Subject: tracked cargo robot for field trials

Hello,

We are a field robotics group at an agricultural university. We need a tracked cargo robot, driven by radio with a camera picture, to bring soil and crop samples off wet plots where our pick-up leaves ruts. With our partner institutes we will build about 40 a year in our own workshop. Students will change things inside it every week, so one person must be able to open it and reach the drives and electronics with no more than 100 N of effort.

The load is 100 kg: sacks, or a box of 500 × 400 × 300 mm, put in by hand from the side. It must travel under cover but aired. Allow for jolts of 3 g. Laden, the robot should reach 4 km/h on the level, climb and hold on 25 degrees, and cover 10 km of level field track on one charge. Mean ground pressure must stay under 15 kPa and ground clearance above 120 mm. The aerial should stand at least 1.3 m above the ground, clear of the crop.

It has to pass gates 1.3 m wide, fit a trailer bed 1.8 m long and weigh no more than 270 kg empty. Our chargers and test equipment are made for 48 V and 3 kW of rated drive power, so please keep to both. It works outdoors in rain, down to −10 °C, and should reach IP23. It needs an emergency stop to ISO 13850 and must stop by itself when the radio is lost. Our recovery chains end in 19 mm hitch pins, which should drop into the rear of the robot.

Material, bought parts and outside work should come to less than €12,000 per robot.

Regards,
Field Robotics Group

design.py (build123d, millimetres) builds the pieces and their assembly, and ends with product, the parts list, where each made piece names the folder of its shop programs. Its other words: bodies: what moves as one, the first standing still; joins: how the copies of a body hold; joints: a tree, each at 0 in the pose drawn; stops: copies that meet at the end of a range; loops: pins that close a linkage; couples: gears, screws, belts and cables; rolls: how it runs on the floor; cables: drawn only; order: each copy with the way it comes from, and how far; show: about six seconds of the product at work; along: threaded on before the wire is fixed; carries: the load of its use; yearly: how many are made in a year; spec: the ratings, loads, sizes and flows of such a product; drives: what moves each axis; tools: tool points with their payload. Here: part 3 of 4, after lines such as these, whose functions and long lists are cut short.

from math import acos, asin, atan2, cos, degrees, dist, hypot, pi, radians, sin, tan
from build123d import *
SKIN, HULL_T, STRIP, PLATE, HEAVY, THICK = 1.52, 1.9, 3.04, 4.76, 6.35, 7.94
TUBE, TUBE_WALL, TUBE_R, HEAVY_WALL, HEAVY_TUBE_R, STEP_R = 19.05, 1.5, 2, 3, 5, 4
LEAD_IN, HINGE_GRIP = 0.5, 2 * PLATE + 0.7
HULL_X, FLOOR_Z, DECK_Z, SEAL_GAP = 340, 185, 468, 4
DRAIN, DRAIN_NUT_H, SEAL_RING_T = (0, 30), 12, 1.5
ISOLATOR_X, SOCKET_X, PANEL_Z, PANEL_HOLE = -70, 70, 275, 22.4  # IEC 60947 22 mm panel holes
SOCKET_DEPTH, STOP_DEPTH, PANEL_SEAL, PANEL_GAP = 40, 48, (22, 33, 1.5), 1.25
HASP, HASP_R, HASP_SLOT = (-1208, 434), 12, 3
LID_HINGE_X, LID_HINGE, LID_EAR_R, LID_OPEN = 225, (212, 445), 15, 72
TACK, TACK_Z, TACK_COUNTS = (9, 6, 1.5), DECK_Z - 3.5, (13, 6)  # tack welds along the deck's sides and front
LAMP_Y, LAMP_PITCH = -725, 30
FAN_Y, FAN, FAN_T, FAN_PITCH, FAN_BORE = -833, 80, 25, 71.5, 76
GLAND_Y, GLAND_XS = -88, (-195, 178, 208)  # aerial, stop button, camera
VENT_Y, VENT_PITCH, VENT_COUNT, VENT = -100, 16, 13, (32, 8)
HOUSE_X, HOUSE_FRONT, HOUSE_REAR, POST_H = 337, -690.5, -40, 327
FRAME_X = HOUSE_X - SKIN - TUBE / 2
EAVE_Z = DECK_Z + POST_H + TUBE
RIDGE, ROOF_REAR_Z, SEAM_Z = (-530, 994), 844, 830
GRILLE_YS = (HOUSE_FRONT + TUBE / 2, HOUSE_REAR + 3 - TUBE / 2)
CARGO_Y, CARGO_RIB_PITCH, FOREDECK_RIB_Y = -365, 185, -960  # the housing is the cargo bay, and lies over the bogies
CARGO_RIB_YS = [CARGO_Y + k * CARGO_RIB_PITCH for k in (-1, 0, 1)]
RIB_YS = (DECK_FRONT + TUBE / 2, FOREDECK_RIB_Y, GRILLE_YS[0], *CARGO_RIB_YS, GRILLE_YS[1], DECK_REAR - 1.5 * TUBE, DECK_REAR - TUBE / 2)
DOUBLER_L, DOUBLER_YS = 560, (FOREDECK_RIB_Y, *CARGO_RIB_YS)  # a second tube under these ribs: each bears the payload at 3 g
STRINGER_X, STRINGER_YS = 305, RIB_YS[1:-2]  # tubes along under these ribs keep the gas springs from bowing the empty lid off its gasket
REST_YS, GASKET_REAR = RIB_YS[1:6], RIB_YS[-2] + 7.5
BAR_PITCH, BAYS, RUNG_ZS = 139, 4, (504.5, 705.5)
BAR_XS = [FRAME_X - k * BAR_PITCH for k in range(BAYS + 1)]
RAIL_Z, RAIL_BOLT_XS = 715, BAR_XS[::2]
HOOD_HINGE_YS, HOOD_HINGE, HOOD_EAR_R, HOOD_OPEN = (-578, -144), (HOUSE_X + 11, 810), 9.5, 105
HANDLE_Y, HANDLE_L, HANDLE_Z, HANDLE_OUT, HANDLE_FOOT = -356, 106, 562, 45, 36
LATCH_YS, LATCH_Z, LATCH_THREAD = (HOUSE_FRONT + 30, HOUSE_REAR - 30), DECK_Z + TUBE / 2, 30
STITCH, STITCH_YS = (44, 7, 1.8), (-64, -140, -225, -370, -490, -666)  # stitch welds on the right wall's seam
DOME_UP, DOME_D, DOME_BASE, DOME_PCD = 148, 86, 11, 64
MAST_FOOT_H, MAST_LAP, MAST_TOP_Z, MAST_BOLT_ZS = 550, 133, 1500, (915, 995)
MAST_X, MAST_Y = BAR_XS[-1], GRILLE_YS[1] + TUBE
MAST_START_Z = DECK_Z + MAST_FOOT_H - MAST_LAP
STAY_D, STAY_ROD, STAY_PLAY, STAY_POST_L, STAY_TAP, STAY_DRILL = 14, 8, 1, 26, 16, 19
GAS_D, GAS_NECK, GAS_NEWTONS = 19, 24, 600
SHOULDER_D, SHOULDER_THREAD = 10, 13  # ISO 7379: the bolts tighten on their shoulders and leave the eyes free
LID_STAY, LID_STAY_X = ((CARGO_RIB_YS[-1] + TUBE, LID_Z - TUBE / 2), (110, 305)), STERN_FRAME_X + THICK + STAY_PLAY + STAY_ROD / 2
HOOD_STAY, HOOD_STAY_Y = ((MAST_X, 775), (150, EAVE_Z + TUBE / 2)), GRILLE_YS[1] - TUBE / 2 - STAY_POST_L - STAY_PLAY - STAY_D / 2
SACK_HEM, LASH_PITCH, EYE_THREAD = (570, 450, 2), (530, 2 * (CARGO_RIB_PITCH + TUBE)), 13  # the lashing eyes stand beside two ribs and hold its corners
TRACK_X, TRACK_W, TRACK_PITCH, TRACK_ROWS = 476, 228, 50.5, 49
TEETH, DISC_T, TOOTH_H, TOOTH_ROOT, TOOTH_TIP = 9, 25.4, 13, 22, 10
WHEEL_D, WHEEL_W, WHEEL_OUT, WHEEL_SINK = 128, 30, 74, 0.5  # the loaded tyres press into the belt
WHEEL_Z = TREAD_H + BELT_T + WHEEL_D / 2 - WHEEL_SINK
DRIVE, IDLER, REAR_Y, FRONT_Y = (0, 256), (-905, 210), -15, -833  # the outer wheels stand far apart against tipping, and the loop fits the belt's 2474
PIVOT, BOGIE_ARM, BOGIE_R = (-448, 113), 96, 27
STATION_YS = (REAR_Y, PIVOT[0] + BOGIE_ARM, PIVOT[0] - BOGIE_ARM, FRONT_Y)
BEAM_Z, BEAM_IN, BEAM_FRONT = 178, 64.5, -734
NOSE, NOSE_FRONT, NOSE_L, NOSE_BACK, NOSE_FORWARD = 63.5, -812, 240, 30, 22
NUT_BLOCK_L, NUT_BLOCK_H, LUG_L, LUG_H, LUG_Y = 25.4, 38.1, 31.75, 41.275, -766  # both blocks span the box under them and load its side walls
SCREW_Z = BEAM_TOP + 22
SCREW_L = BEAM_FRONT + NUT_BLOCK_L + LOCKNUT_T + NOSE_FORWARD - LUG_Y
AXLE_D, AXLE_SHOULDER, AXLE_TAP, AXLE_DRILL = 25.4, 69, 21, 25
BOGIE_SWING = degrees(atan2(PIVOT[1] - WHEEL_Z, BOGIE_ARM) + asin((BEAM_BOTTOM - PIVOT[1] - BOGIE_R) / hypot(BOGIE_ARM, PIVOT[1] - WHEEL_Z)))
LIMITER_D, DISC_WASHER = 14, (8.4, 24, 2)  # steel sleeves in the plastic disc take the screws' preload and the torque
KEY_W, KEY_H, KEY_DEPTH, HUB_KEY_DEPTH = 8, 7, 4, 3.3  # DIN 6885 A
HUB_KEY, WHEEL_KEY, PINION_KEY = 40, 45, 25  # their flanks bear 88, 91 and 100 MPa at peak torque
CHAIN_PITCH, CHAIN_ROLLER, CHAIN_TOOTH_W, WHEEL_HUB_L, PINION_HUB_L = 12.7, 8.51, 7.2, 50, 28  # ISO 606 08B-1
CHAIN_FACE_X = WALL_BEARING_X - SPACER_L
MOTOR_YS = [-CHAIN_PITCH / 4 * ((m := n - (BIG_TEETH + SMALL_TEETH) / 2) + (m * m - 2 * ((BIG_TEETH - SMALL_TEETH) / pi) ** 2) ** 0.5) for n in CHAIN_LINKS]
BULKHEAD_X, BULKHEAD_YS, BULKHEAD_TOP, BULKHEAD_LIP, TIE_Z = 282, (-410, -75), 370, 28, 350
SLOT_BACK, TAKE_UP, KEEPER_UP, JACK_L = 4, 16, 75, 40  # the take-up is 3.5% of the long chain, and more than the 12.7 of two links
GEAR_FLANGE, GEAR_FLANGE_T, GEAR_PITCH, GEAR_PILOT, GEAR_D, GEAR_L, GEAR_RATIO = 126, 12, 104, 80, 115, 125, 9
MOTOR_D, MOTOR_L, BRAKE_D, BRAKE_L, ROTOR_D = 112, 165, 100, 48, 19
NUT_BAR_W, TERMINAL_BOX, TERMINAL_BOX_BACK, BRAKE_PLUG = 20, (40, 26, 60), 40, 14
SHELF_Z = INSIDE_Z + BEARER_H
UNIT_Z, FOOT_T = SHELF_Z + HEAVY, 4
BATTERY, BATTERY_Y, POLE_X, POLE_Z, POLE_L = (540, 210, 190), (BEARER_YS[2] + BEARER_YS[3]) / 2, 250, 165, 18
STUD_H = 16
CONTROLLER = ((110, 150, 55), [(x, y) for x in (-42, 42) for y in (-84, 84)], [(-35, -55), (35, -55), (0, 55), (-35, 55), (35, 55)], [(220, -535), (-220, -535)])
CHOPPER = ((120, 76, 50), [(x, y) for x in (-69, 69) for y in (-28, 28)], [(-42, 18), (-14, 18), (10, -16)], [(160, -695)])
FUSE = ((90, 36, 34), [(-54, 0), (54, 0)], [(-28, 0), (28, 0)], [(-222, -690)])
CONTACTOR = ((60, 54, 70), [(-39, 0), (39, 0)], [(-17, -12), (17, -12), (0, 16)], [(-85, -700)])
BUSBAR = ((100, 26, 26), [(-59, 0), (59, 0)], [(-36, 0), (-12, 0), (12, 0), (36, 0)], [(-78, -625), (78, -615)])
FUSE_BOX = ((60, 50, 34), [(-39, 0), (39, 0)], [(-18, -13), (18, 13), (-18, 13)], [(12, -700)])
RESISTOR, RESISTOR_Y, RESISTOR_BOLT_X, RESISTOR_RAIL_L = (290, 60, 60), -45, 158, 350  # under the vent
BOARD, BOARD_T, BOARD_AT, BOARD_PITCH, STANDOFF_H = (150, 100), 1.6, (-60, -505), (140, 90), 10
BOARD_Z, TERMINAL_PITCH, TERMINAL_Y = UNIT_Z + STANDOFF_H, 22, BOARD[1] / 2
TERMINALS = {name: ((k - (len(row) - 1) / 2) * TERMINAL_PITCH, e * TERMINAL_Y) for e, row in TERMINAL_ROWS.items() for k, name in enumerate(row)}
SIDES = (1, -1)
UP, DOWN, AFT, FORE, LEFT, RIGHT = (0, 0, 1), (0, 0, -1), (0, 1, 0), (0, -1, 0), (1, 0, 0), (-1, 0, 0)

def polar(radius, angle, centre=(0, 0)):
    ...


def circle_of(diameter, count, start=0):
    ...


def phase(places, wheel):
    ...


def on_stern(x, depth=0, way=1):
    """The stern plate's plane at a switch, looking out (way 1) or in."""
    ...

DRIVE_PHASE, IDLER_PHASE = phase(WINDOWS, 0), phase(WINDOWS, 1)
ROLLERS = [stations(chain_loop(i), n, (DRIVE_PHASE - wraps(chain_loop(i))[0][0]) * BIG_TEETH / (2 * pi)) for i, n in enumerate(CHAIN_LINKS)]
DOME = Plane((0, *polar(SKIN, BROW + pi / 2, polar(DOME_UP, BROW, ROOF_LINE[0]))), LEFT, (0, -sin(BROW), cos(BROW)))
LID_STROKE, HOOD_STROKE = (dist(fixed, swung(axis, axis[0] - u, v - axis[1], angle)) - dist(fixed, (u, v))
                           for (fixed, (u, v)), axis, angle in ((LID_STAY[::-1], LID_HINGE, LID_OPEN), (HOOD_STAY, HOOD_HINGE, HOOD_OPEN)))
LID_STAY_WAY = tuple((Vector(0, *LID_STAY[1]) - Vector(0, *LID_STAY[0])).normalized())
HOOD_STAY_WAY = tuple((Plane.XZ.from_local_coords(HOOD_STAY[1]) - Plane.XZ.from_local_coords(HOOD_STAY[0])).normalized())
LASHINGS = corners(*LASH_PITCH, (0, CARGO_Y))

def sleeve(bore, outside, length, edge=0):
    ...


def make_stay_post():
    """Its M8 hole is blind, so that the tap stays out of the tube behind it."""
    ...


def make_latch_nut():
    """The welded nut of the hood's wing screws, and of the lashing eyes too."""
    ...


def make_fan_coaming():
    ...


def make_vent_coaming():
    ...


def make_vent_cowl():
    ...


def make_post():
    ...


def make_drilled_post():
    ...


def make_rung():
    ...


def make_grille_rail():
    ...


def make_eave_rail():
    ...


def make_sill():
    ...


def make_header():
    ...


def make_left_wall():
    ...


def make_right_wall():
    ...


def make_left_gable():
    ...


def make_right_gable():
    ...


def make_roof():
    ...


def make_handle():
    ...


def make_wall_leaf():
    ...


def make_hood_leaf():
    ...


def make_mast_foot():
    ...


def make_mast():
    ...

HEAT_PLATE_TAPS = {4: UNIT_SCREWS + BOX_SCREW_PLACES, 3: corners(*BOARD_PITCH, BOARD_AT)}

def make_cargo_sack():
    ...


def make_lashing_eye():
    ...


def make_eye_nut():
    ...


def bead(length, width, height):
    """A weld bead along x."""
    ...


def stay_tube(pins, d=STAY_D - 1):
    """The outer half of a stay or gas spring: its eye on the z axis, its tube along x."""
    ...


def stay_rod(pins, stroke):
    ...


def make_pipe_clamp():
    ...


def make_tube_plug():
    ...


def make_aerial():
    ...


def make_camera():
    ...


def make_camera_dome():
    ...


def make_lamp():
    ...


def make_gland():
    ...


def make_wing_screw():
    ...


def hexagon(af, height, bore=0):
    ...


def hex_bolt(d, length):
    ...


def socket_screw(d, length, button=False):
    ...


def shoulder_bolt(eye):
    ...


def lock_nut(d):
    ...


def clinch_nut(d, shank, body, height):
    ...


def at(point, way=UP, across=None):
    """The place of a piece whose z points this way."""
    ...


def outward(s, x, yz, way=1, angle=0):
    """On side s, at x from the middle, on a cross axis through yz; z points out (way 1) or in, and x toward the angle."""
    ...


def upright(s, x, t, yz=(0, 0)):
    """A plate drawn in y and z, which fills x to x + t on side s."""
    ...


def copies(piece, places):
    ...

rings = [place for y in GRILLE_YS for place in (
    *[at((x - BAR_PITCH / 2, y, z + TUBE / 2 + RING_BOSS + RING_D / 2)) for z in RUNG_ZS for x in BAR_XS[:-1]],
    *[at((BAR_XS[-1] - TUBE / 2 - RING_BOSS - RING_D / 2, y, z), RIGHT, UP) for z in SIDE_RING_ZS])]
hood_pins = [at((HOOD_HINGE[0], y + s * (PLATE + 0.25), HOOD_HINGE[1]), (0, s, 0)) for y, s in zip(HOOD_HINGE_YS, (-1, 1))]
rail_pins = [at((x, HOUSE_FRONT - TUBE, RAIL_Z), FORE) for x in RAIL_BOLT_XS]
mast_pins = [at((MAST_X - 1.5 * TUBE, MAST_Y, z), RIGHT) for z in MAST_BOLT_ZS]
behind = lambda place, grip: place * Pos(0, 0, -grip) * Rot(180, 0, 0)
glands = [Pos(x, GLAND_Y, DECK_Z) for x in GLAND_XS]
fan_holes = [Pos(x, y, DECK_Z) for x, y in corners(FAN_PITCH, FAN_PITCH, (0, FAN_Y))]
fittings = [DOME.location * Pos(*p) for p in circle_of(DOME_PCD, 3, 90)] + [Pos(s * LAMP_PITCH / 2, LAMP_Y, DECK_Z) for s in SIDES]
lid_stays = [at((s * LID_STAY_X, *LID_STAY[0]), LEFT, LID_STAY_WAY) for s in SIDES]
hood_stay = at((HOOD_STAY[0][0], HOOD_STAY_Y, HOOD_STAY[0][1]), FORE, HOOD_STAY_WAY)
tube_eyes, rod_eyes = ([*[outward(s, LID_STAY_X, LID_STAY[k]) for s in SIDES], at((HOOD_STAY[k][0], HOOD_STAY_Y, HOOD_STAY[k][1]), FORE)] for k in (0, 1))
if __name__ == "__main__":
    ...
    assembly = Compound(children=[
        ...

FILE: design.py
        Pos(0, FAN_Y, DECK_Z) * make_fan_coaming(),  # Fan coaming-1
        Pos(0, VENT_Y, DECK_Z) * make_vent_coaming(),  # Vent coaming-1
        Pos(0, VENT_Y, DECK_Z) * make_vent_cowl(),  # Vent cowl-1
        *copies(clinch_nut(4, 5.4, 8, 2), fan_holes),  # Fan nut
        *copies(socket_screw(4, 30), [behind(place, SKIN + FAN_T) for place in fan_holes]),  # Fan screw
        Pos(0, LAMP_Y, DECK_Z) * make_lamp(),  # Lamp-1
        *copies(make_post(), [Pos(x, y, DECK_Z) for y, xs in zip(GRILLE_YS, (BAR_XS[1::2], BAR_XS)) for x in xs]
                + [Pos(-FRAME_X, y, DECK_Z + TUBE) for y in (HOUSE_FRONT + TUBE / 2, HOUSE_REAR - TUBE / 2)]),  # Post
        *copies(make_drilled_post(), [at((x, GRILLE_YS[0], DECK_Z), UP, AFT) for x in RAIL_BOLT_XS]),  # Drilled post
        *copies(make_tube_plug(), [Pos(x, y, DECK_Z + POST_H) for y in GRILLE_YS for x in BAR_XS[1:]]),  # Tube plug
        *copies(make_rung(), [at((x + TUBE / 2, y, z), LEFT) for y in GRILLE_YS for z in RUNG_ZS for x in BAR_XS[1:]]),  # Rung
        *copies(make_pipe_clamp(), rings),  # Grille ring
        at((BAR_XS[-1] - TUBE / 2, HOUSE_FRONT - TUBE / 2, RAIL_Z), LEFT) * make_grille_rail(),  # Grille rail-1
        *copies(sleeve(6.4, 18, 1.6), rail_pins),  # Rail washer
        *copies(hex_bolt(6, 50), [place * Pos(0, 0, 1.6) for place in rail_pins] + mast_pins),  # Tube bolt
        *copies(hex_bolt(6, 20), hood_pins),  # Hood bolt
        *copies(lock_nut(6), [behind(place, 2 * TUBE) for place in rail_pins + mast_pins[:1]] + [behind(place, HINGE_GRIP) for place in hood_pins]),  # Small nut
        at((MAST_X + TUBE / 2, MAST_Y, MAST_BOLT_ZS[1]), LEFT, UP) * make_eye_nut(),  # Eye nut-1
        *copies(make_eave_rail(), [at((x, HOUSE_FRONT, EAVE_Z + e * TUBE / 2), AFT) for x, e in ((FRAME_X, -1), (FRAME_X, 1), (-FRAME_X, 1))]),  # Eave rail
        at((-FRAME_X, HOUSE_FRONT, LATCH_Z), AFT) * make_sill(),  # Sill-1
        *copies(make_header(), [at((TUBE / 2 - FRAME_X, y, EAVE_Z + TUBE / 2), LEFT) for y in (HOUSE_FRONT + TUBE / 2, HOUSE_REAR - TUBE / 2)]),  # Header
        upright(1, HOUSE_X - SKIN, SKIN) * make_left_wall(),  # Left wall-1
        upright(-1, HOUSE_X - SKIN, SKIN) * make_right_wall(),  # Right wall-1
        upright(1, HOUSE_X - SKIN, SKIN) * make_left_gable(),  # Left gable-1
        upright(-1, HOUSE_X - SKIN, SKIN) * make_right_gable(),  # Right gable-1
        *copies(bead(*STITCH), [outward(-1, HOUSE_X, (y, SEAM_Z)) for y in STITCH_YS]),  # Stitch weld
        make_roof(),  # Roof-1
        Pos(-HOUSE_X, HANDLE_Y, HANDLE_Z) * make_handle(),  # Handle-1
        *copies(make_wall_leaf(), [at((0, y + d, 0), FORE) for y, d in zip(HOOD_HINGE_YS, (-0.25, PLATE + 0.25))]),  # Wall leaf
        *copies(make_hood_leaf(), [at((0, y + d, 0), FORE) for y, d in zip(HOOD_HINGE_YS, (PLATE + 0.25, -0.25))]),  # Hood leaf
        *copies(make_latch_nut(), [at((TUBE / 2 - FRAME_X, y, LATCH_Z), LEFT) for y in LATCH_YS] + [at((*p, DECK_Z - SKIN), DOWN) for p in LASHINGS]),  # Latch nut
        *copies(make_wing_screw(), [at((-FRAME_X - TUBE / 2, y, LATCH_Z), RIGHT, (0, cos(a), sin(a))) for y, a in zip(LATCH_YS, (-0.6, -0.6))]),  # Wing screw
        DOME.location * make_camera(),  # Camera-1
        DOME.location * Pos(0, 0, DOME_BASE) * make_camera_dome(),  # Camera dome-1
        *copies(sleeve(4.3, 9, 0.8), [behind(place, SKIN) for place in fittings]),  # Fitting washer
        *copies(socket_screw(4, 10), [behind(place, SKIN + 0.8) for place in fittings]),  # Fitting screw
        *copies(make_stay_post(), [behind(place, width / 2 + STAY_PLAY) for eyes, width in ((tube_eyes, STAY_D), (rod_eyes[2:], STAY_ROD)) for place in eyes]),  # Stay post
        *copies(stay_tube(LID_STAY, GAS_D), lid_stays),  # Lid stay tube
        *copies(stay_rod(LID_STAY, LID_STROKE), lid_stays),  # Lid stay rod
        hood_stay * stay_tube(HOOD_STAY),  # Hood stay tube-1
        hood_stay * stay_rod(HOOD_STAY, HOOD_STROKE),  # Hood stay rod-1
        *copies(shoulder_bolt(STAY_D), [place * Pos(0, 0, STAY_D / 2 + STAY_PLAY) for place in tube_eyes]),  # Long stay bolt
        *copies(shoulder_bolt(STAY_ROD), [place * Pos(0, 0, STAY_ROD / 2 + STAY_PLAY) for place in rod_eyes]),  # Short stay bolt
        Pos(MAST_X, MAST_Y, DECK_Z) * make_mast_foot(),  # Mast foot-1
        Pos(MAST_X - TUBE, MAST_Y, MAST_START_Z) * make_mast(),  # Mast-1
        Pos(MAST_X - TUBE, MAST_Y, MAST_TOP_Z) * make_aerial(),  # Aerial-1
        *copies(make_gland(), glands),  # Gland
        *copies(hexagon(22, 5, 16), [behind(place, SKIN) for place in glands]),  # Gland nut
        Pos(0, CARGO_Y, DECK_Z) * make_cargo_sack(),  # Cargo sack-1
        *copies(make_lashing_eye(), [at((*p, DECK_Z + SACK_HEM[2]), UP, AFT) for p in LASHINGS]),  # Lashing eye
    ])


GREEN = "#4d6553 paint"


def made(name, finish=GREEN, material="mild steel S235", **more):
    return {name: {"folder": name.lower().replace(" ", "_"), "material": material, "finish": finish, **more}}


def bought(name, what, finish=None, material=None, grams=None, **more):
    return {name: {"bought": what, **{k: v for k, v in (("finish", finish), ("material", material), ("grams", grams)) if v}, **more}}


def thread(d, pitch, start, end, male=False, xy=(0, 0)):
    return {"male": male, "d": d, "pitch": pitch, "from": [*xy, start], "to": [*xy, end]}


ZINC, BLACK, STEEL = "zinc steel", "black plastic", "steel C45"
GEARMOTOR = "brushless gear motor 48 V 1.5 kW 3000 rpm IP65 with Hall sensors, thermistor, 9:1 planetary gearbox and spring-applied 4 Nm 12 V brake"
# The shut lid weighs 315 Nm with its bay empty, and the gas springs take 265: 35 N lift its front edge. From about 30 degrees it rises by itself, and 80 N pull it down again.
# It stays short of its balance point, and the open robot stands on 30 degrees with the battery out.
LID_STAY_UNIT = f"damped gas spring {STAY_ROD}/{GAS_D} with {SHOULDER_D} mm eyes, {GAS_NEWTONS} N out and {1.3 * GAS_NEWTONS:.0f} N in, {dist(*LID_STAY):.0f} shut, stroke {LID_STROKE:.0f}"
HOOD_STAY_UNIT = f"self-locking telescopic lid stay with {SHOULDER_D} mm eyes, 1500 N, {dist(*HOOD_STAY):.0f} shut, stroke {HOOD_STROKE:.0f}"
CAMERA = "dome camera 12 V 3 W IP66"
PAINTED = ["Hull shell", "Hull side", "Side rim", "End rim", "Cross member", "Cross flange", "Bearer", "Left bulkhead", "Right bulkhead", "Bumper", "Bumper web", "Bumper strut",
           "Bumper brace", "Tow tab", "Lid bracket", "Hasp eye", "Beam plate", "Top strip", "Bottom strip", "Beam pad", "Arm step", "Arm plate", "Nose plate", "Nose lug",
           "Bogie plate", "Bogie hub", "Axle", "Idler axle", "Wall housing", "Bearing cup", "Bearing cover", "Deck", "Lid rail", "Lid rib", "Lid lug", "Hasp tongue", "Corner patch",
           "Scoop top", "Scoop cheek", "Scoop mesh", "Post", "Drilled post", "Rung", "Grille rail", "Eave rail", "Sill", "Header", "Left wall", "Right wall", "Left gable",
           "Right gable", "Roof", "Handle", "Wall leaf", "Hood leaf", "Latch nut", "Mast foot", "Mast", "Lid rest", "Stay post", "Fan coaming", "Vent coaming",
           "Vent cowl", "Rib doubler", "Stop plate", "Stern frame", "Bulkhead tie", "Resistor rail", "Jack nut", "Lid stringer"]
# All bearings are sealed on both sides (2RS). Screws in tapped holes go in with medium thread locker, except the hasp bolt, wing screws and drain plug; no join lists it
STANDARD = {"Bearer nut": "CLINCH M6", "Fan nut": "CLINCH M4", "Drain plug": "ISO4017 M10x12", "Beam screw": "ISO4762 M10x20", "Tension locknut": "ISO4035 M16",
            "Tension clip": "DIN6799 6", "Pivot washer": "ISO7089 M16", "Pivot nut": "ISO7040 M16", "Wheel bearing inner": "BEARING 6204", "Wheel bearing outer": "BEARING 6204",
            "Wall bearing inner": "BEARING 6205", "Wall bearing outer": "BEARING 6205", "End bearing inner": "BEARING 6005", "End bearing outer": "BEARING 6005",
            "Axle screw": "ISO7380 M10x20", "Shaft screw": "ISO7380 M10x20", "Sprocket screw": "ISO4762 M8x40", "Housing screw": "ISO4762 M8x20",
            "Cover bolt": "ISO4017 M8x25", "Gearbox screw": "ISO4017 M8x25", "Bearer screw": "ISO4762 M6x16", "Unit screw": "ISO4762 M4x10", "Board screw": "ISO4762 M3x6",
            "Lid bolt": "ISO4017 M10x25", "Lid nut": "ISO7040 M10", "Hasp bolt": "ISO4017 M6x12", "Fan screw": "ISO4762 M4x30", "Tube bolt": "ISO4017 M6x50",
            "Hood bolt": "ISO4017 M6x20", "Small nut": "ISO7040 M6", "Fitting screw": "ISO4762 M4x10", "Keeper screw": "ISO4017 M8x16", "Jack screw": f"ISO4017 M8x{JACK_L}",
            "Jack locknut": "ISO4035 M8", "Beam washer": "ISO7089 M10", "Lid washer": "ISO7089 M10", "Fitting washer": "ISO7089 M4"}
OVERPAINTED = ("Cover bolt", "Lid bolt", "Lid washer", "Lid nut", "Hasp bolt", "Tube bolt", "Hood bolt", "Pivot washer", "Tension locknut")
SHAFT_END = CHAIN_FACE_X - BULKHEAD_X - 0.5
PIECES = [
    *[made(name) for name in PAINTED],
    made("Nut block", threads=[thread(16, 2, 0, NUT_BLOCK_L)]),
    made("Nose tube", "stainless steel", "stainless steel 304"),
    made("Tension screw", ZINC, STEEL, threads=[thread(16, 2, -4, -SCREW_L, True)]),
    made("Pivot pin", ZINC, STEEL),
    made("Drive shaft", "blackened steel", STEEL),
    *[made(name, ZINC) for name in ("Drive hub", "Idler hub", "Idler spacer", "Shaft spacer", "Nut ring", "Nut bar")],
    made("Track sprocket", BLACK, "HDPE"),
    made("Heat plate", "aluminium", "aluminium 5052-H32"),
    made("Control board", "green plastic", "FR4"),
    made("Board cover", "grey plastic", "PETG"),
    made("Scoop baffle", "black paint"),
    *[bought(name, what, GREEN if name in OVERPAINTED else None) for name, what in STANDARD.items()],
    bought("Gasket", "self-adhesive hollow EPDM sponge seal 10 x 6.5, 25 N/m at 2.5 mm", "black rubber", "foam", 60),
    *[bought(name, f"MIG filler wire G3Si1, laid as a bead {size[0]} long", GREEN, "mild steel S235", grams) for name, size, grams in (("Stitch weld", STITCH, 4), ("Tack weld", TACK, 0.5))],
    bought("Drain nut", "round-base weld nut M10, base 32", GREEN, "mild steel S235", 26, threads=[thread(10, 1.5, 0, DRAIN_NUT_H)]),
    bought("Drain ring", "sealing ring DIN 7603 A 10 x 16", "copper", "copper", 2),
    bought("Bogie bush", "flanged sintered bronze bush 20 x 25 x 23", "bronze", "sintered bronze", 35),

    bought("Road wheel", "snowmobile road wheel 128 x 30, rubber tyre on polyamide, 47 bore", "#24262a plastic", "PA6-GF30", 330),
    bought("Axle washer", "washer DIN 7349 M10", "blackened steel", "mild steel S235", 13),
    bought("Shaft washer", "washer ISO 7093 M10", ZINC, "mild steel S235", 12),
    bought("Sprocket washer", "washer ISO 7093 M8", ZINC, "mild steel S235", 6),
    bought("Rail washer", "washer ISO 7093 M6", GREEN, "mild steel S235", 3),
    bought("Sprocket sleeve", f"knurled press-in steel compression limiter for M8, {LIMITER_D} x {DISC_T}", ZINC, STEEL, 19),
    bought("Circlip", "circlip DIN 472 47", "blackened steel", "spring steel", 6, flexible=True),
    bought("Shaft circlip", "circlip DIN 471 25", "blackened steel", "spring steel", 2, flexible=True),
    *[bought(f"Lid stay {half}", LID_STAY_UNIT, "blackened steel", "mild steel S235", grams) for half, grams in (("tube", 250), ("rod", 90))],
    *[bought(f"Hood stay {half}", HOOD_STAY_UNIT, "blackened steel", "mild steel S235", 120) for half in ("tube", "rod")],
    *[bought(name, f"shoulder screw ISO 7379 {SHOULDER_D} x {length}, M8, 12.9", "blackened steel", "steel 42CrMo4", grams, threads=[thread(8, 1.25, -length, -length - SHOULDER_THREAD, True)])
      for name, length, grams in (("Long stay bolt", STAY_D + 2 * STAY_PLAY, 24), ("Short stay bolt", STAY_ROD + 2 * STAY_PLAY, 21))],
    bought("Track", "snowmobile rubber track belt 228 wide, 49 x 50.5 pitch", "black rubber", "rubber NR", 7000),
    *[bought(name, f"parallel key DIN 6885 A {KEY_W} x {KEY_H} x {length}", "steel", STEEL, grams)
      for name, length, grams in (("Hub key", HUB_KEY, 17), ("Chain wheel key", WHEEL_KEY, 19), ("Pinion key", PINION_KEY, 10))],
    bought("Shaft seal", "double-lip shaft seal 30 x 47 x 7", "black rubber", "rubber NBR", 14),
    bought("Chain wheel", f"chain sprocket 08B-1, 28 teeth, on a weld-on hub {WHEEL_HUB_L} long, bore 25 keyed", "blackened steel", STEEL, 1000),
    bought("Chain pinion", "chain sprocket 08B-1, 14 teeth, bore 25 keyed", "blackened steel", STEEL, 220),
    bought("Short chain", "roller chain 08B-1, 48 links", "steel", STEEL, 420),
    bought("Long chain", "roller chain 08B-1, 72 links", "steel", STEEL, 630),
    bought("Gearbox", GEARMOTOR, "aluminium", STEEL, 5200),
    bought("Gearbox shaft", GEARMOTOR, "steel", STEEL, 520, threads=[thread(10, 1.5, SHAFT_END, SHAFT_END - AXLE_TAP)]),
    bought("Sun shaft", GEARMOTOR, "steel", STEEL, 300),
    bought("Motor", GEARMOTOR, "black paint", "aluminium 6063-T6", 4200),
    bought("Rotor", GEARMOTOR, "steel", STEEL, 1900),
    bought("Brake", GEARMOTOR, "grey paint", STEEL, 1400),
    bought("Battery", "LiFePO4 battery 48 V 50 Ah IP65 with protection board for 100 A (150 A for 30 s), thermistor, cold charge lock and self-heating", "#23303f paint", "steel DC01", 23000),
    bought("Controller", "brushless motor controller 48 V 60 A IP65 with separate current limits for driving and slowing, and an enable input", "aluminium", "aluminium 6063-T6", 1200),
    bought("Brake chopper", "brake chopper for a 48 V bus, on at 56 V, 40 A IP65, with 50 A fuse", "dark grey paint", "aluminium 6063-T6", 550),
    bought("Brake resistor", "aluminium-housed brake resistor 1.5 ohm IP65, 2 kW for 2 minutes, with thermal cut-out", "aluminium", "aluminium 6063-T6", 2200),
    bought("Charge fuse", "MIDI fuse 30 A 70 V in covered holder", BLACK, "PA6-GF30", 60),
    bought("Charge socket", "touch-safe charging socket 22 mm, 60 V 30 A IP67, with two pilot pins and cap", BLACK, "PA6-GF30", 45, threads=[thread(22, 1.5, 0, -16, True)]),
    bought("Main fuse", "ANL fuse 150 A 80 V in covered holder", BLACK, "PA6-GF30", 160),
    bought("Fuse box", "covered fuse box 58 V with fuses of 5 A and 1 A", BLACK, "PA6-GF30", 120),
    bought("Contactor", "sealed contactor 48 V 200 A with precharge, coil 12 V 0.6 A", BLACK, "PA6-GF30", 450),
    bought("Busbar", "covered busbar 4 x M8, 250 A", BLACK, "PA6-GF30", 180),
    bought("Converter", "DC converter 48 V to 12 V 10 A IP67", "aluminium", "aluminium A380", 300),
    bought("Radio", "radio receiver with video link 12 V 6 W", "dark grey paint", "aluminium 6063-T6", 160),
    bought("Standoff", "hexagon standoff M3 x 10, male and female", "brass", "brass C360", 2, threads=[thread(3, 0.5, 0, -6, True), thread(3, 0.5, STANDOFF_H, STANDOFF_H - 7)]),
    bought("Stop button", "emergency stop button 22 mm, latching, 2 NC, 10 A IP65, with panel gasket and sealed back", "red plastic", "PA6", 60, threads=[thread(22, 1.5, 0, -16, True)]),
    bought("Isolator", "battery isolator switch 48 V 200 A IP65", BLACK, "PA6-GF30", 200, threads=[thread(22, 1.5, 0, 22, True)]),
    bought("Panel gasket", "flat EPDM washer 22 x 33 x 1.5", "black rubber", "rubber EPDM", 1),
    bought("Panel nut", "panel nut M22 x 1.5", BLACK, "PA6", 3, threads=[thread(22, 1.5, 0, 6)]),
    bought("Fan", "fan 80 x 25, 12 V 3 W IP55", BLACK, "PBT-GF30", 90),
    bought("Lamp", "LED lamp 12 V 3 W IP67", "chrome", "aluminium A380", 50, threads=[thread(4, 0.7, 0, 9, xy=(s * LAMP_PITCH / 2, 0)) for s in SIDES]),
    bought("Tube plug", "ribbed plug for 19 mm square tube", "#4d6553 plastic", "PA6", 2),
    bought("Grille ring", "steel pipe clamp 1 1/2 in with boss, unplated", GREEN, "mild steel S235", 95),
    bought("Wing screw", "wing screw M8 x 30", GREEN, "mild steel S235", 35, threads=[thread(8, 1.25, 0, -LATCH_THREAD, True)]),
    bought("Camera", CAMERA, BLACK, "ABS", 220, threads=[thread(4, 0.7, 0, 9, xy=p) for p in circle_of(DOME_PCD, 3, 90)]),
    bought("Camera dome", CAMERA, "clear", "PC", 28),
    bought("Aerial", "whip aerial with tube-top base", "black rubber", "PA6", 45),
    bought("Gland", "cable gland M16 x 1.5", BLACK, "PA6", 8, threads=[thread(16, 1.5, 0, -9, True)]),
    bought("Gland nut", "gland locknut M16 x 1.5", BLACK, "PA6", 2, threads=[thread(16, 1.5, 0, 5)]),
    bought("Lashing eye", "eye bolt DIN 580 M8", "blackened steel", "mild steel S235", 55, threads=[thread(8, 1.25, 0, -EYE_THREAD, True)]),
    bought("Eye nut", "eye nut DIN 582 M6", GREEN, "mild steel S235", 25, threads=[thread(6, 1, 0, 9)]),
    bought("Cargo sack", "canvas sack with drawcord neck and four eyelets, lightly filled", "#3d2027 fabric", "fabric", 2000, prop=True),
]


def some(name, *numbers):
    return [f"{name}-{n}" for n in numbers]


def every(name, count):
    return some(name, *range(1, count + 1))


def share(i, **counts):
    """The copies on side i (0 left, 1 right) of pieces that have so many a side."""
    return [f"{name.replace('_', ' ')}-{i * count + k + 1}" for name, count in counts.items() for k in range(count)]


def joined(how, these, those):
    return [[a, b, how] for a in these for b in those]


def paired(how, these, those):
    return [[a, b, how] for a, b in zip(these, those)]


def put(names, way=None, travel=60, **more):
    return {"put": names, **({"from": list(way), "travel": travel} if way else {}), **more}


def each(names, way, travel=60):
    return [put([name], way, travel) for name in names]


def group(name, steps, way=None, travel=100, **more):
    return [{"group": name, "steps": steps}, put(["@" + name], way, travel, **more)]


def hinge(name, on, point, axis=LEFT, **more):
    return {"name": name, "type": "hinge", "on": on, "moves": name, "at": list(point), "axis": list(axis), **more}


def screw_joint(name, on, point, axis, pitch, turns, **more):
    return {"name": name, "type": "screw", "on": on, "moves": name, "at": list(point), "axis": list(axis), "pitch": pitch, "range": [0, 360 * turns], **more}


bodies, joins, joints, stops, loops, couples, drives, rolling = {"hull": []}, [], [], [], [], [], [], []

# Hull: MIG welded, then painted
SHELL, WALLS, BULKHEADS = ["Hull shell-1"], every("Hull side", 2), ["Left bulkhead-1", "Right bulkhead-1"]
STAYS = every("Bumper web", 2) + every("Bumper strut", 2)
joins += joined("weld", WALLS, every("Cross member", 3))
joins += joined("weld", SHELL, WALLS + BULKHEADS + STAYS + every("Side rim", 2) + every("End rim", 2) + every("Cross member", 3) + every("Bearer", 4) + every("Tow tab", 2)
                + every("Lid bracket", 2) + every("Stern frame", 2) + ["Resistor rail-1", "Hasp eye-1", "Drain nut-1"])
joins += joined("weld", ["End rim-2"], every("Stern frame", 2))
CHANNELS, WING_NUTS, LASHING_NUTS, JACK_NUTS = every("Bearer", 4) + ["Resistor rail-1"], every("Latch nut", 2), some("Latch nut", 3, 4, 5, 6), every("Jack nut", 2)
joins += paired("weld", WALLS * 2, every("Side rim", 2) + every("Bumper brace", 2)) + joined("weld", every("Side rim", 2), every("End rim", 2))
joins += paired("weld", every("Cross member", 3) * 2, every("Cross flange", 6)) + paired("weld", every("Tow tab", 2), every("Lid bracket", 2))
joins += joined("weld", ["Bumper-1"], STAYS + every("Bumper brace", 2)) + joined("glue", ["Gasket-1"], every("Side rim", 2))
joins += [[f"Bearer nut-{k + 1}", CHANNELS[k // 2], "press"] for k in range(2 * len(CHANNELS))]  # these and the fan's nuts are clinched
for i in (0, 1):
    joins += joined("weld", share(i, Side_rim=1), share(i, Lid_rest=len(REST_YS))) + joined("weld", [WALLS[i], BULKHEADS[i]], share(i, Bulkhead_tie=2)) + [[BULKHEADS[i], JACK_NUTS[i], "weld"]]
    joins += joined("glue", share(i, Hull_side=1), share(i, Wall_housing=1, Nut_ring=1))  # flange sealant on both faces of the wall, round the spigot and the screws
order = [put(SHELL), put(WALLS[:1], LEFT), put(WALLS[1:], RIGHT), put(every("Cross member", 3), DOWN), put(share(0, Cross_flange=3), LEFT), put(share(1, Cross_flange=3), RIGHT)]
for k, channel in enumerate(CHANNELS):
    order += group(f"bearer {k + 1}", [put([channel]), put(share(k, Bearer_nut=2), DOWN, 25)], UP, 280)
for i, s in enumerate(SIDES):
    order += group(f"bulkhead {i + 1}", [put([BULKHEADS[i]]), put([JACK_NUTS[i]], (-s, 0, 0)), put(share(i, Bulkhead_tie=2), (s, 0, 0))], UP, 280)
order += [put(["Drain nut-1"], DOWN), put(every("Stern frame", 2), UP, 280), put(every("Side rim", 2), UP), put(every("End rim", 2), UP),
          put(every("Lid rest", 2 * len(REST_YS)), UP), put(STAYS + ["Hasp eye-1"], FORE),
          put(["Bumper brace-1"], LEFT), put(["Bumper brace-2"], RIGHT), put(["Bumper-1"], FORE, 150), put(every("Tow tab", 2), AFT), put(every("Lid bracket", 2), AFT, 100),
          put(["Drain ring-1"], DOWN, 20), put(["Drain plug-1"], DOWN, 20)]

# Each side: drive line, track frame and running gear
for i, (s, side) in enumerate(zip(SIDES, ("left", "right"))):
    out, inward, x = (s, 0, 0), (-s, 0, 0), s * TRACK_X
    mine = lambda **counts: share(i, **counts)
    sprocket, shaft, rotor, bogie, nose, idler, tension, locknut = (f"{side} {n}" for n in (
        "sprocket", "gearbox shaft", "rotor", "bogie", "tensioner", "idler", "tension screw", "locknut"))
    plates, strips, axles, discs = mine(Beam_plate=2), mine(Top_strip=1, Bottom_strip=1), mine(Axle=4), mine(Track_sprocket=2)
    sleeves, washers, screws, spacers, keys = mine(Sprocket_sleeve=12), mine(Sprocket_washer=12), mine(Sprocket_screw=12), mine(Shaft_spacer=2), mine(Chain_wheel_key=1, Pinion_key=1)
    end_washers, end_screws, idler_spacers, bushes = mine(Shaft_washer=2), mine(Shaft_screw=2), mine(Idler_spacer=3), mine(Bogie_bush=2)
    idler_inner, idler_outer = (some(f"Wheel bearing {ring}", 17 + 2 * i, 18 + 2 * i) for ring in ("inner", "outer"))
    idler_washer, idler_screw, idler_clip = (some(name, 17 + i) for name in ("Axle washer", "Axle screw", "Circlip"))
    track, chain_copy = f"Track-{i + 1}", ("Short chain-1", "Long chain-1")[i]
    bodies[sprocket] = mine(Drive_shaft=1, Drive_hub=1, Hub_key=1, Chain_wheel=1, Wall_bearing_inner=1, End_bearing_inner=1, Shaft_circlip=1) + spacers + sleeves[:6] + washers[:6] + screws[:6] + [
        discs[0], keys[0], end_washers[0], end_screws[0]]
    bodies[shaft] = mine(Gearbox_shaft=1, Chain_pinion=1) + [keys[1], end_washers[1], end_screws[1]]
    bodies[rotor] = mine(Rotor=1, Sun_shaft=1)
    bodies[bogie] = mine(Bogie_plate=2, Bogie_hub=1) + bushes + axles[1:3]
    bodies[nose] = mine(Nose_tube=1, Nose_plate=2, Nose_lug=1, Idler_axle=1) + axles[3:] + idler_spacers + idler_inner + idler_washer + idler_screw
    bodies[idler] = mine(Idler_hub=1) + idler_clip + discs[1:] + sleeves[6:] + washers[6:] + screws[6:] + idler_outer
    bodies[tension], bodies[locknut] = mine(Tension_screw=1, Tension_clip=1), mine(Tension_locknut=1)
    slack = {locknut: 180 * NOSE_FORWARD}
    joints += [hinge(sprocket, "hull", (x, *DRIVE)), hinge(shaft, "hull", (s * BULKHEAD_X, MOTOR_YS[i], DRIVE[1])), hinge(rotor, "hull", (s * (BULKHEAD_X - GEAR_L), MOTOR_YS[i], DRIVE[1])),
               hinge(bogie, "hull", (x, *PIVOT), range=[-BOGIE_SWING, BOGIE_SWING], holds_by="load"),
               {"name": nose, "type": "slide", "on": "hull", "moves": nose, "at": [x, BEAM_FRONT, BEAM_Z], "axis": list(FORE), "range": [-NOSE_BACK, NOSE_FORWARD], "after": slack},
               hinge(idler, nose, (x, *IDLER)), hinge(tension, nose, (x, LUG_Y, SCREW_Z), FORE, range=[-180 * NOSE_BACK, 180 * NOSE_FORWARD], after=slack),
               screw_joint(locknut, tension, (x, BEAM_FRONT + NUT_BLOCK_L, SCREW_Z), AFT, 2, NOSE_FORWARD / 2, holds_by=mine(Tension_locknut=1, Nut_block=1))]
    stops += [{"joint": bogie, "at": e * BOGIE_SWING, "between": [mine(Bogie_plate=2)[0], strips[1]]} for e in SIDES]
    stops += [{"joint": nose, "at": -NOSE_BACK, "between": [mine(Nose_plate=2)[0], plates[0]]}, {"joint": nose, "at": NOSE_FORWARD, "between": mine(Nut_block=1, Tension_locknut=1)}]
    couples += [{"follows": shaft, "drive": sprocket, "between": mine(Chain_pinion=1, Chain_wheel=1), "belt": chain_copy},
                {"follows": rotor, "drive": shaft, "ratio": GEAR_RATIO, "between": mine(Sun_shaft=1, Gearbox_shaft=1), "unit": True},
                {"follows": idler, "drive": sprocket, "between": discs[::-1], "belt": track},
                {"follows": nose, "drive": tension, "ratio": 2 / 360, "between": mine(Nut_block=1, Tension_screw=1)}]
    # 1.5 kW at 3000 rpm through 9:1 and 2:1 at 88%; peak at the controller's 60 A, before its cap at the rated torque. Laden on 25 degrees, a side needs 63 Nm to climb and 50 to stand.
    # The brakes hold 72 Nm a side. They stop the laden robot at 0.6 g, and it tips at about 1.0 g either way.
    drives += [{"joint": sprocket, "by": mine(Motor=1, Rotor=1), "rated": 76, "peak": 126, "speed": 1000, "brake": True}]
    rolling += [[f"{side} wheel 1 outer", f"Road wheel-{8 * i + 1}"]]
    wheel_steps = []
    for k in range(8):
        wheel, inner, outer, ring, washer, screw = (f"{name}-{8 * i + k + 1}" for name in (
            "Road wheel", "Wheel bearing inner", "Wheel bearing outer", "Circlip", "Axle washer", "Axle screw"))
        name, carrier, way = f"{side} wheel {k // 2 + 1} {('outer', 'inner')[k % 2]}", ("hull", bogie, bogie, nose)[k // 2], (out, inward)[k % 2]
        bodies[name] = [wheel, outer, ring]
        bodies[carrier] += [inner, washer, screw]
        joints += [hinge(name, carrier, (x + way[0] * WHEEL_OUT, STATION_YS[k // 2], WHEEL_Z))]
        couples += [{"follows": name, "drive": sprocket, "between": [wheel, discs[0]], "belt": track}]
        joins += [[wheel, outer, "press"], [wheel, ring, "snap"]]
        wheel_steps += group(name, [put([wheel]), put([inner, outer], way, 25), put([ring], way, 15)], way, 65) + [put([washer], way, 20), put([screw], way, 30)]
    joins += joined("weld", plates, strips + axles[:1]) + joined("weld", plates[:1], mine(Beam_pad=3)) + joined("weld", mine(Arm_step=1), plates[1:] + mine(Arm_plate=1))
    joins += joined("weld", strips[:1] + plates, mine(Nut_block=1)) + joined("weld", mine(Bogie_plate=2), mine(Bogie_hub=1) + axles[1:3]) + joined("press", mine(Bogie_hub=1), bushes)
    joins += joined("weld", mine(Nose_plate=2), mine(Nose_tube=1) + axles[3:]) + [mine(Nose_tube=1, Nose_lug=1) + ["weld"]] + joined("press", mine(Idler_hub=1), idler_outer)
    joins += joined("press", discs[:1], sleeves[:6]) + joined("press", discs[1:], sleeves[6:])
    joins += [mine(**{a: 1, b: 1}) + [how] for a, b, how in (
        ("Wall_housing", "Shaft_seal", "press"), ("Drive_shaft", "Shaft_circlip", "snap"),
        ("Drive_shaft", "Wall_bearing_inner", "press"), ("Drive_shaft", "End_bearing_inner", "press"), ("Tension_screw", "Tension_clip", "snap"))] + joined("snap", mine(Idler_hub=1), idler_clip)
    key_way = lambda angle: (0, cos(angle), sin(angle))
    order += [put(mine(Nut_bar=1), UP, 280), put(mine(Keeper_screw=1), path=[[-s * 55, 0, 0], [0, 0, 200]])]
    order += group(f"{side} wall bearing", [put(mine(Wall_housing=1)), put(mine(Shaft_seal=1), inward, 30), put(mine(Wall_bearing_inner=1, Wall_bearing_outer=1), inward, 20)], out)
    order += [put(mine(Nut_ring=1), inward), put(mine(Housing_screw=4), out, 30), put(mine(Drive_shaft=1), out, 125), put(mine(Hub_key=1), key_way(DRIVE_PHASE), 15)]
    order += group(f"{side} drive wheel", [put(mine(Drive_hub=1)), put(discs[:1], out), put(sleeves[:6], out, 30), put(washers[:6], out, 15), put(screws[:6], out, 45)], out, 110)
    order += [put(spacers[1:], out), put(mine(End_bearing_inner=1, End_bearing_outer=1), out, 50), put(mine(Shaft_circlip=1), out, 25), put(mine(Bearing_cup=1), out, 50)]
    frame = [put(plates[:1]), put(strips, out), put(plates[1:], out), put(axles[:1], out, 140), put(mine(Beam_pad=3), inward), put(mine(Arm_step=1), out), put(mine(Arm_plate=1), out),
             put(mine(Nut_block=1), UP)]
    frame += group(bogie, [put(mine(Bogie_hub=1)), put(mine(Bogie_plate=2)[:1], inward), put(mine(Bogie_plate=2)[1:], out), put(axles[1:3], out, 130),
                           put(bushes[:1], out, 30), put(bushes[1:], inward, 30)], DOWN)
    frame += [put(mine(Pivot_pin=1), inward, 110), put(mine(Pivot_washer=1), out, 35), put(mine(Pivot_nut=1), out, 35)]
    frame += group(nose, [put(mine(Nose_tube=1)), put(mine(Nose_plate=2)[:1], inward), put(mine(Nose_plate=2)[1:], out), put(axles[3:], out, 140), put(mine(Nose_lug=1), UP),
                          *group(idler, [put(mine(Idler_hub=1)), put([idler_inner[0], idler_outer[0]], out), put(idler_spacers[1:2], out), put([idler_inner[1], idler_outer[1]], out),
                                         put(idler_clip, out, 15), put(discs[1:], out), put(sleeves[6:], out, 30), put(washers[6:], out, 15), put(screws[6:], out, 45),
                                         put(idler_spacers[:1], inward, 20), put(idler_spacers[2:], out, 20)], FORE, 150),
                          put(mine(Idler_axle=1), out, 90), put(idler_washer, inward, 20), put(idler_screw, inward, 30)], FORE, 180)
    frame += group(tension, [put(mine(Tension_screw=1)), put(mine(Tension_locknut=1), FORE, 110)], AFT, 130) + [put(mine(Tension_clip=1), UP, 30)]
    order += group(f"{side} track frame", frame, out, 220)
    order += [put(mine(Beam_washer=6), inward, 30), put(mine(Beam_screw=6), inward, 30), put(mine(Bearing_cover=1), out, 30), put(mine(Cover_bolt=4), out, 35)]
    # With the tensioner run back and the road wheels still off, the endless belt slips on sideways: its guide lugs need a loop of less than 2460 of its 2474; the step winds it on
    order += [put([track], in_place="wound"), *wheel_steps]
    order += [put(spacers[:1], inward, 80), put(keys[:1], path=[[0, *polar(15, DRIVE_PHASE)], [-s * 80, 0, 0]]), put(mine(Chain_wheel=1), inward), put(end_washers[:1], inward, 20),
              put(end_screws[:1], inward, 30)]
    order += group(f"{side} gear motor", [put(mine(Gearbox=1, Gearbox_shaft=1, Sun_shaft=1, Motor=1, Rotor=1, Brake=1)), put(keys[1:], key_way(phase(ROLLERS[i], 1)), 15),
                                          put(mine(Chain_pinion=1), out, 40), put(end_washers[1:], out, 20), put(end_screws[1:], out, 30)], path=[[-s * 85, 0, 0], [0, 0, 280]])
    order += [put(mine(Gearbox_screw=4), inward, 380), put([chain_copy], in_place="opened")]
    order += group(f"{side} jack", [put(mine(Jack_screw=1)), put(mine(Jack_locknut=1), FORE, 30)], path=[[0, 25, 0], [-s * 45, 0, 0], [0, 0, 200]])

# Electrics
UNIT_COPIES = every("Controller", 2) + every("Busbar", 2) + ["Brake chopper-1", "Charge fuse-1", "Main fuse-1", "Fuse box-1", "Contactor-1", "Converter-1", "Radio-1"]
STERN_OUT = tuple(on_stern(0).z_dir)
STERN_IN = tuple(-on_stern(0).z_dir)
order += group("heat plate", [put(["Heat plate-1"]), put(UNIT_COPIES, UP), put(every("Standoff", 4), UP, 20), put(["Control board-1"], UP), put(every("Board screw", 4), UP, 20),
                              put(["Board cover-1"], UP), put(every("Unit screw", len(HEAT_PLATE_TAPS[4])), UP, 90)], UP, 280)
order += [put(["Battery-1", "Brake resistor-1"], UP, 280), put(every("Bearer screw", 2 * len(CHANNELS)), UP, 30),
          *group("charge socket", [put(["Charge socket-1"]), put(["Panel gasket-1"], STERN_IN, 45)], STERN_OUT, 60), put(["Panel nut-1"], STERN_IN, 55),
          *group("isolator", [put(["Isolator-1"]), put(["Panel gasket-2"], STERN_OUT, 45)], STERN_IN, 45), put(["Panel nut-2"], STERN_OUT, 45), put(["Gasket-1"], UP)]

# Lid with its grilles, and the hood
DECK, RIBS, LID_RAILS, RUNGS, RINGS = ["Deck-1"], every("Lid rib", len(RIB_YS)), every("Lid rail", 2), every("Rung", 4 * BAYS), every("Grille ring", 4 * BAYS + 4)
BARS = [["Drilled post-1", "Post-1", "Drilled post-2", "Post-2", "Drilled post-3"], some("Post", 3, 4, 5, 6, 7)]
CORNER_POSTS, HOOD_POSTS, HEADERS, EAVES = [BARS[0][0], BARS[1][0]], some("Post", 8, 9), every("Header", 2), some("Eave rail", 2, 3)
CHEEKS, GABLES, COAMINGS, STRINGERS = every("Scoop cheek", 2), ["Left gable-1", "Right gable-1"], ["Fan coaming-1", "Vent coaming-1"], every("Lid stringer", 2)
DOUBLERS, SHIELDS, STITCHES, TACKS = every("Rib doubler", len(DOUBLER_YS)), ["Scoop baffle-1", "Vent cowl-1"], every("Stitch weld", len(STITCH_YS)), every("Tack weld", 2 * TACK_COUNTS[0] + TACK_COUNTS[1])
joins += joined("weld", DECK, LID_RAILS + RIBS + BARS[0] + BARS[1] + CHEEKS + every("Corner patch", 2) + WING_NUTS + LASHING_NUTS + COAMINGS + SHIELDS + ["Scoop mesh-1", "Left wall-1", "Mast foot-1"])
joins += joined("weld", LID_RAILS, RIBS) + joined("weld", RIBS[-1:], every("Lid lug", 2)) + joined("weld", ["Scoop top-1"], CHEEKS + ["Scoop mesh-1"]) + joined("press", DECK, every("Fan nut", 4))
joins += [[RIBS[0], "Hasp tongue-1", "weld"], [BARS[1][-1], "Mast foot-1", "weld"], ["Mast-1", "Aerial-1", "press"]] + joined("weld", ["Stop plate-1"], BARS[1][2:4])
joins += paired("weld", DOUBLERS, [RIBS[RIB_YS.index(y)] for y in DOUBLER_YS]) + paired("weld", LASHING_NUTS, [RIBS[RIB_YS.index(CARGO_RIB_YS[k])] for k in (-1, 0)] * 2)
joins += joined("weld", STRINGERS, [RIBS[RIB_YS.index(y)] for y in STRINGER_YS])
joins += paired("weld", TACKS, [edge for edge, count in zip(LID_RAILS + RIBS[:1], TACK_COUNTS[:1] + TACK_COUNTS) for _ in range(count)])
joins += joined("weld", CORNER_POSTS, ["Eave rail-1", "Left wall-1"]) + joined("weld", ["Left wall-1"], every("Wall leaf", 2) + ["Eave rail-1"]) + paired("press", BARS[0][1:] + BARS[1][1:], every("Tube plug", 8))
for end, bars in enumerate(BARS):
    rungs, rings = share(end, Rung=2 * BAYS), share(end, Grille_ring=2 * BAYS + 2)
    joins += paired("weld", rungs, bars[:-1] * 2) + paired("weld", rungs, bars[1:] * 2) + paired("weld", rings, rungs + bars[-1:] * 2)
joins += joined("weld", EAVES, HEADERS) + joined("weld", HOOD_POSTS, EAVES[1:] + ["Sill-1", "Right wall-1"]) + paired("weld", EAVES, GABLES) + joined("weld", ["Roof-1"], GABLES)
joins += joined("weld", ["Right wall-1"], ["Right gable-1", "Handle-1"]) + joined("weld", STITCHES, ["Right wall-1", "Right gable-1"]) + joined("weld", GABLES[:1], every("Hood leaf", 2))
joins += joined("weld", DOUBLERS[-1:], every("Stay post", 2)) + [[BARS[1][-1], "Stay post-3", "weld"], [HEADERS[1], "Stay post-4", "weld"], [*RIBS[-2:], "weld"]]
bodies["lid"] = (DECK + RIBS + DOUBLERS + STRINGERS + LID_RAILS + TACKS + RUNGS + RINGS + BARS[0] + BARS[1] + CHEEKS + COAMINGS + SHIELDS + WING_NUTS + LASHING_NUTS
                 + some("Fitting washer", 4, 5) + some("Fitting screw", 4, 5) + ["Panel nut-3"]
                 + share(0, Lid_lug=2, Hasp_tongue=1, Corner_patch=2, Scoop_top=1, Scoop_mesh=1, Fan=1, Fan_nut=4, Fan_screw=4, Lamp=1, Grille_rail=1, Eave_rail=1, Left_wall=1,
                         Wall_leaf=2, Hood_bolt=2, Mast_foot=1, Mast=1, Aerial=1, Gland=3, Gland_nut=3, Stay_post=3, Long_stay_bolt=3, Small_nut=6, Eye_nut=1, Tube_bolt=5,
                         Rail_washer=3, Tube_plug=8, Stop_plate=1, Stop_button=1, Cargo_sack=1, Lashing_eye=4))
bodies["hood"] = HOOD_POSTS + HEADERS + EAVES + GABLES + share(0, Sill=1, Right_wall=1, Roof=1, Handle=1, Hood_leaf=2, Camera=1, Camera_dome=1, Fitting_washer=3, Fitting_screw=3)
bodies["hood"] += STITCHES + ["Stay post-4", "Short stay bolt-3"]
bodies["hasp bolt"], bodies["front wing screw"], bodies["rear wing screw"] = ["Hasp bolt-1"], ["Wing screw-1"], ["Wing screw-2"]
LATCHES = ("front wing screw", "rear wing screw")
joints += [screw_joint("hasp bolt", "hull", (0, *HASP), LEFT, 1, 13, comes_out=True),
           hinge("lid", "hull", (0, *LID_HINGE), RIGHT, range=[0, LID_OPEN], after={"hasp bolt": 360 * 13}, holds_by=share(0, Lid_stay_tube=1, Lid_stay_rod=1)),
           *[screw_joint(name, "lid", (-FRAME_X, y, LATCH_Z), RIGHT, 1.25, 25, comes_out=True) for name, y in zip(LATCHES, LATCH_YS)],
           hinge("hood", "lid", (HOOD_HINGE[0], HOOD_HINGE_YS[0], HOOD_HINGE[1]), AFT, range=[0, HOOD_OPEN], after={name: 360 * 25 for name in LATCHES},
                 holds_by=share(0, Hood_stay_tube=1, Hood_stay_rod=1))]
stops += [{"joint": "lid", "at": 0, "between": [RIBS[1], "Lid rest-1"]}, {"joint": "lid", "at": LID_OPEN, "between": share(0, Lid_stay_tube=1, Lid_stay_rod=1)},
          {"joint": "hood", "at": 0, "between": ["Sill-1", "Deck-1"]}, {"joint": "hood", "at": HOOD_OPEN, "between": share(0, Hood_stay_tube=1, Hood_stay_rod=1)}]
STAYS_HUNG = [*[(f"{side} lid stay", share(i, Lid_stay_tube=1, Lid_stay_rod=1), "lid", "hull", [(s * LID_STAY_X, *p) for p in LID_STAY], LEFT, LID_STAY_WAY, LID_STROKE)
                for i, (s, side) in enumerate(zip(SIDES, ("left", "right")))],
              ("hood stay", share(0, Hood_stay_tube=1, Hood_stay_rod=1), "lid", "hood", [(x, HOOD_STAY_Y, z) for x, z in HOOD_STAY], AFT, HOOD_STAY_WAY, HOOD_STROKE)]
for name, (tube, rod), base, flap, pins, axis, way, stroke in STAYS_HUNG:
    bodies[name], bodies[f"{name} rod"] = [tube], [rod]
    joints += [hinge(name, base, pins[0], axis), {"name": f"{name} rod", "type": "slide", "on": name, "moves": f"{name} rod", "at": list(pins[0]), "axis": list(way), "range": [0, stroke]}]
    loops += [{"between": [f"{name} rod", flap], "at": list(pins[1]), "axis": list(axis)}]
BROW_OUT, BROW_IN = tuple(DOME.z_dir), tuple(-DOME.z_dir)
hood = [put(EAVES[1:]), put(HEADERS, LEFT), put(EAVES[:1], LEFT), put(HOOD_POSTS, DOWN), put(["Sill-1"], DOWN), put(["Right wall-1"], RIGHT), put(GABLES[1:], RIGHT), put(GABLES[:1], LEFT),
        put(["Roof-1"], UP), put(STITCHES + ["Handle-1"], RIGHT), put(every("Hood leaf", 2), LEFT), put(["Stay post-4"], DOWN), put(["Camera-1", "Camera dome-1"], BROW_OUT),
        put(every("Fitting washer", 3), BROW_IN, 20), put(every("Fitting screw", 3), BROW_IN, 20)]
lid = [put(DECK), put(every("Fan nut", 4), UP, 10), put(LID_RAILS, DOWN), put(RIBS[:-1], DOWN), put(RIBS[-1:], DOWN), put(LASHING_NUTS, DOWN), put(DOUBLERS + STRINGERS, DOWN), put(every("Stay post", 2), DOWN),
       put(TACKS[:TACK_COUNTS[0]], LEFT, 10), put(TACKS[TACK_COUNTS[0]:-TACK_COUNTS[1]], RIGHT, 10), put(TACKS[-TACK_COUNTS[1]:], FORE, 10),
       put(SHIELDS[:1], UP), put(COAMINGS, UP), put(SHIELDS[1:], UP), put(every("Lid lug", 2), AFT), put(["Hasp tongue-1"], FORE), put(CHEEKS + every("Corner patch", 2), UP),
       put(["Scoop mesh-1"], FORE), put(["Scoop top-1"], UP), put(BARS[0] + BARS[1] + WING_NUTS, UP), put(RUNGS[:2 * BAYS], FORE, 30), put(RUNGS[2 * BAYS:], AFT, 30),
       put(RINGS[:2 * BAYS + 2], FORE, 30), put(RINGS[2 * BAYS + 2:], AFT, 30), put(["Eave rail-1"], UP), put(["Left wall-1"], LEFT), put(every("Wall leaf", 2), LEFT),
       put(["Mast foot-1", "Stop plate-1"], AFT), put(["Stay post-3"], FORE), put(every("Tube plug", 8), UP, 20), put(["Fan-1"], DOWN), put(every("Fan screw", 4), DOWN, 40), put(["Lamp-1"], UP),
       put(some("Fitting washer", 4, 5), DOWN, 20), put(some("Fitting screw", 4, 5), DOWN, 20), put(["Stop button-1"], AFT), put(["Panel nut-3"], FORE, 55),
       put(["Grille rail-1"], FORE, 20), put(every("Rail washer", 3), FORE, 10), put(every("Tube bolt", 3), FORE), put(every("Small nut", 3), AFT, 25), put(["Mast-1"], RIGHT),
       put(some("Tube bolt", 4, 5), RIGHT), put(["Small nut-4", "Eye nut-1"], LEFT, 25), put(["Aerial-1"], UP, 20), put(every("Gland", 3), UP, 20), put(every("Gland nut", 3), DOWN, 20),
       put(["Cargo sack-1"], UP, 400), put(every("Lashing eye", 4), UP, 30), put(share(0, Hood_stay_tube=1, Hood_stay_rod=1), UP), put(["Long stay bolt-3"], path=[[0, -30, 0], [0, 0, 80]]),
       *group("hood", hood, UP, 400), put(["Hood bolt-1"], FORE, 30), put(["Hood bolt-2"], AFT, 30), put(["Small nut-5"], AFT, 20), put(["Small nut-6"], FORE, 20), put(every("Wing screw", 2), RIGHT, 40)]
# Each stay's last bolt goes in with its lid swung open and the stay fully out; the steps leave the hood shut and lift the deck aside
lid += [put(["Short stay bolt-3"], path=[[0, -35, 0], [-33, 0, -35], [0, 150, 0]])]
for i, s in enumerate(SIDES):
    lid += [put(share(i, Lid_stay_tube=1, Lid_stay_rod=1), DOWN), put(share(i, Long_stay_bolt=1), path=[[s * 35, 0, 0]])]
order += group("lid", lid, path=[[0, -30, 60], [0, 0, 150]])
LIFTED = {copy: [0, 0, 300] for name in ("lid", "hood", *LATCHES, "hood stay", "hood stay rod") for copy in bodies[name]}
order += [put(share(i, Short_stay_bolt=1), path=[[s * 30, 0, 0], [0, 0, 200], [s * 400, 0, 0]], aside=LIFTED) for i, s in enumerate(SIDES)]
order += [put(["Lid bolt-1"], RIGHT, 35), put(["Lid bolt-2"], LEFT, 35), put(["Lid washer-1"], LEFT, 25), put(["Lid washer-2"], RIGHT, 25), put(["Lid nut-1"], LEFT, 25),
          put(["Lid nut-2"], RIGHT, 25), put(["Hasp bolt-1"], LEFT, 20)]


def lead(d, finish, *route):
    """A cable along a route of corners, each rounded to four diameters; a name in the route says which body carries the corners after it."""
    body, points, through = "hull", [], []
    for item in route:
        if isinstance(item, str):
            body = item
        else:
            points.append((body, Vector(item)))
    ways = [(b - a).normalized() for (_, a), (_, b) in zip(points, points[1:])]
    for (body, p), a, b in zip(points, ways[:1] + ways, ways + ways[-1:]):
        cut = 4 * d * tan(radians(a.get_angle(b)) / 2)
        through += [[body, list(p - a * cut), list(a)], [body, list(p + b * cut), list(b)]][: 2 if cut > 0.01 else 1]
    return {"d": d, "finish": finish, "through": through}


def stud(spec, k, copy=0, aside=0):
    (_, _, height), _, terminals, places = spec
    return places[copy][0] + terminals[k][0] + aside, places[copy][1] + terminals[k][1], UNIT_Z + height + STUD_H


def rise(point, z):
    return [point, (*point[:2], z)]


def hop(a, b, z):
    return rise(a, z) + rise(b, z)[::-1]


def terminal(name, z):
    """Down from height z, and in under the cover to that terminal of the control board."""
    u, v = TERMINALS[name]
    x, y, level = BOARD_AT[0] + u, BOARD_AT[1] + v, BOARD_Z + BOARD_T + 3
    return [(x, y + 0.68 * v, z), (x, y + 0.68 * v, level), (x, y, level)]


def from_stern(x, depth, z):
    start = on_stern(x, depth).origin
    return [tuple(start), tuple(start + Vector(STERN_IN) * ((z - start.Z) / STERN_IN[2]))]


def past_hinge(x, under, z):
    """Aft under the lid, then a hanging loop that lets the lid open, then forward in the hull at height z."""
    return [(x, 115, under), (x, 115, 280), "hull", (x, -40, 280), (x, -40, z)]


def on_motor(i, along, up):
    return SIDES[i] * (BULKHEAD_X - GEAR_L - MOTOR_L + along), MOTOR_YS[i], DRIVE[1] + up


RED, DARK, GREY, ORANGE = "red rubber", "black rubber", "grey rubber", "orange rubber"
POLES = [(s * POLE_X, BATTERY_Y + BATTERY[1] / 2 + POLE_L, SHELF_Z + POLE_Z) for s in (-1, 1)]
BOX_TOP, PLUG_TOP, RUN_Z = (MOTOR_D + TERMINAL_BOX[1]) / 2, (BRAKE_D + BRAKE_PLUG) / 2, 423
STUDS_IN, PINS_IN = HULL_T + PANEL_GAP + 59, SOCKET_DEPTH - PANEL_GAP
FEED, RETURN = from_stern(ISOLATOR_X - 14, STUDS_IN, 397), from_stern(ISOLATOR_X + 14, STUDS_IN, 408)
AERIAL_X, BUTTON_X, CAMERA_X = GLAND_XS
FAN_X, LAMP_X = BUTTON_X + 10, CAMERA_X - 10
RESISTOR_STUD = (RESISTOR[0] / 2 - 10, RESISTOR_Y, SHELF_Z + RESISTOR[2] + STUD_H)

#   Braking, 37 A at 56 V: busbars > chopper > resistor, in 6 mm2. It takes the 1.7 kW of a laden descent when the battery is full, cold or cut off.
#   Charging, 57.6 V, 20 A: mains charger (outside the robot) > socket > 30 A fuse > battery side of the isolator, and negative busbar, in 4 mm2.
#     It needs no power on board, and feeds nothing past the open isolator. Its plug bridges the pilot pins, and the board then keeps the contactor open.
#   Fuse box, fed between isolator and contactor: 5 A converter, 1 A voltage sensing.
#   12 V, 10 A: converter > control board with its 7.5 A fuse > radio and camera, lamp, fan.
#   12 V safe rail, 4 A: control board > stop button > contactor coil and both brakes, so the button drops them all.
# Each motor: 3 x 10 mm2 phases and a Hall and thermistor lead to its controller. Each brake: 2 x 0.75 mm2 to its switch on the board.
# The board gives each controller throttle and direction, and an enable fed from that side's brake, so a closing brake cuts its motor off. It reads the radio and the bus voltage, and drops the safe rail's loads 0.3 s after the radio is lost.
# Leads are tied to ribs, posts and mast, but hang free in a loop at each hinge; the ties are not drawn, and a lead of several cores is one cable
cables = [
    lead(8, RED, POLES[0], *rise(stud(FUSE, 0), POLES[0][2])[::-1]),
    lead(8, RED, *rise(stud(FUSE, 1, aside=-3), 397), (-280, -590, 397), (-280, FEED[1][1], 397), *FEED[::-1]),
    lead(8, RED, *RETURN, (-264, RETURN[1][1], 408), (-264, -560, 408), *rise(stud(CONTACTOR, 0), 408)[::-1]),
    lead(8, RED, *hop(stud(CONTACTOR, 1), stud(BUSBAR, 3), 335)),
    lead(8, RED, *hop(stud(BUSBAR, 0), stud(CONTROLLER, 0, 1), 320)),
    lead(8, RED, *hop(stud(BUSBAR, 2), stud(CONTROLLER, 0, 0), 346)),
    lead(8, DARK, POLES[1], (POLE_X, -700, POLES[1][2]), *rise(stud(BUSBAR, 2, 1), POLES[1][2])[::-1]),
    lead(8, DARK, *hop(stud(BUSBAR, 3, 1), stud(CONTROLLER, 1, 0), 322)),
    lead(8, DARK, *hop(stud(BUSBAR, 0, 1), stud(CONTROLLER, 1, 1), 332)),
    lead(8, RED, *hop(stud(CONTACTOR, 0, aside=8), stud(FUSE_BOX, 0), 372)),
    lead(5, RED, *hop(stud(BUSBAR, 1), stud(CHOPPER, 0), 358)),
    lead(5, DARK, *hop(stud(BUSBAR, 1, 1, 5), stud(CHOPPER, 1), 310)),
    lead(8, GREY, *rise(stud(CHOPPER, 2), 360), (RESISTOR_STUD[0], -560, 360), *rise(RESISTOR_STUD, 360)[::-1]),
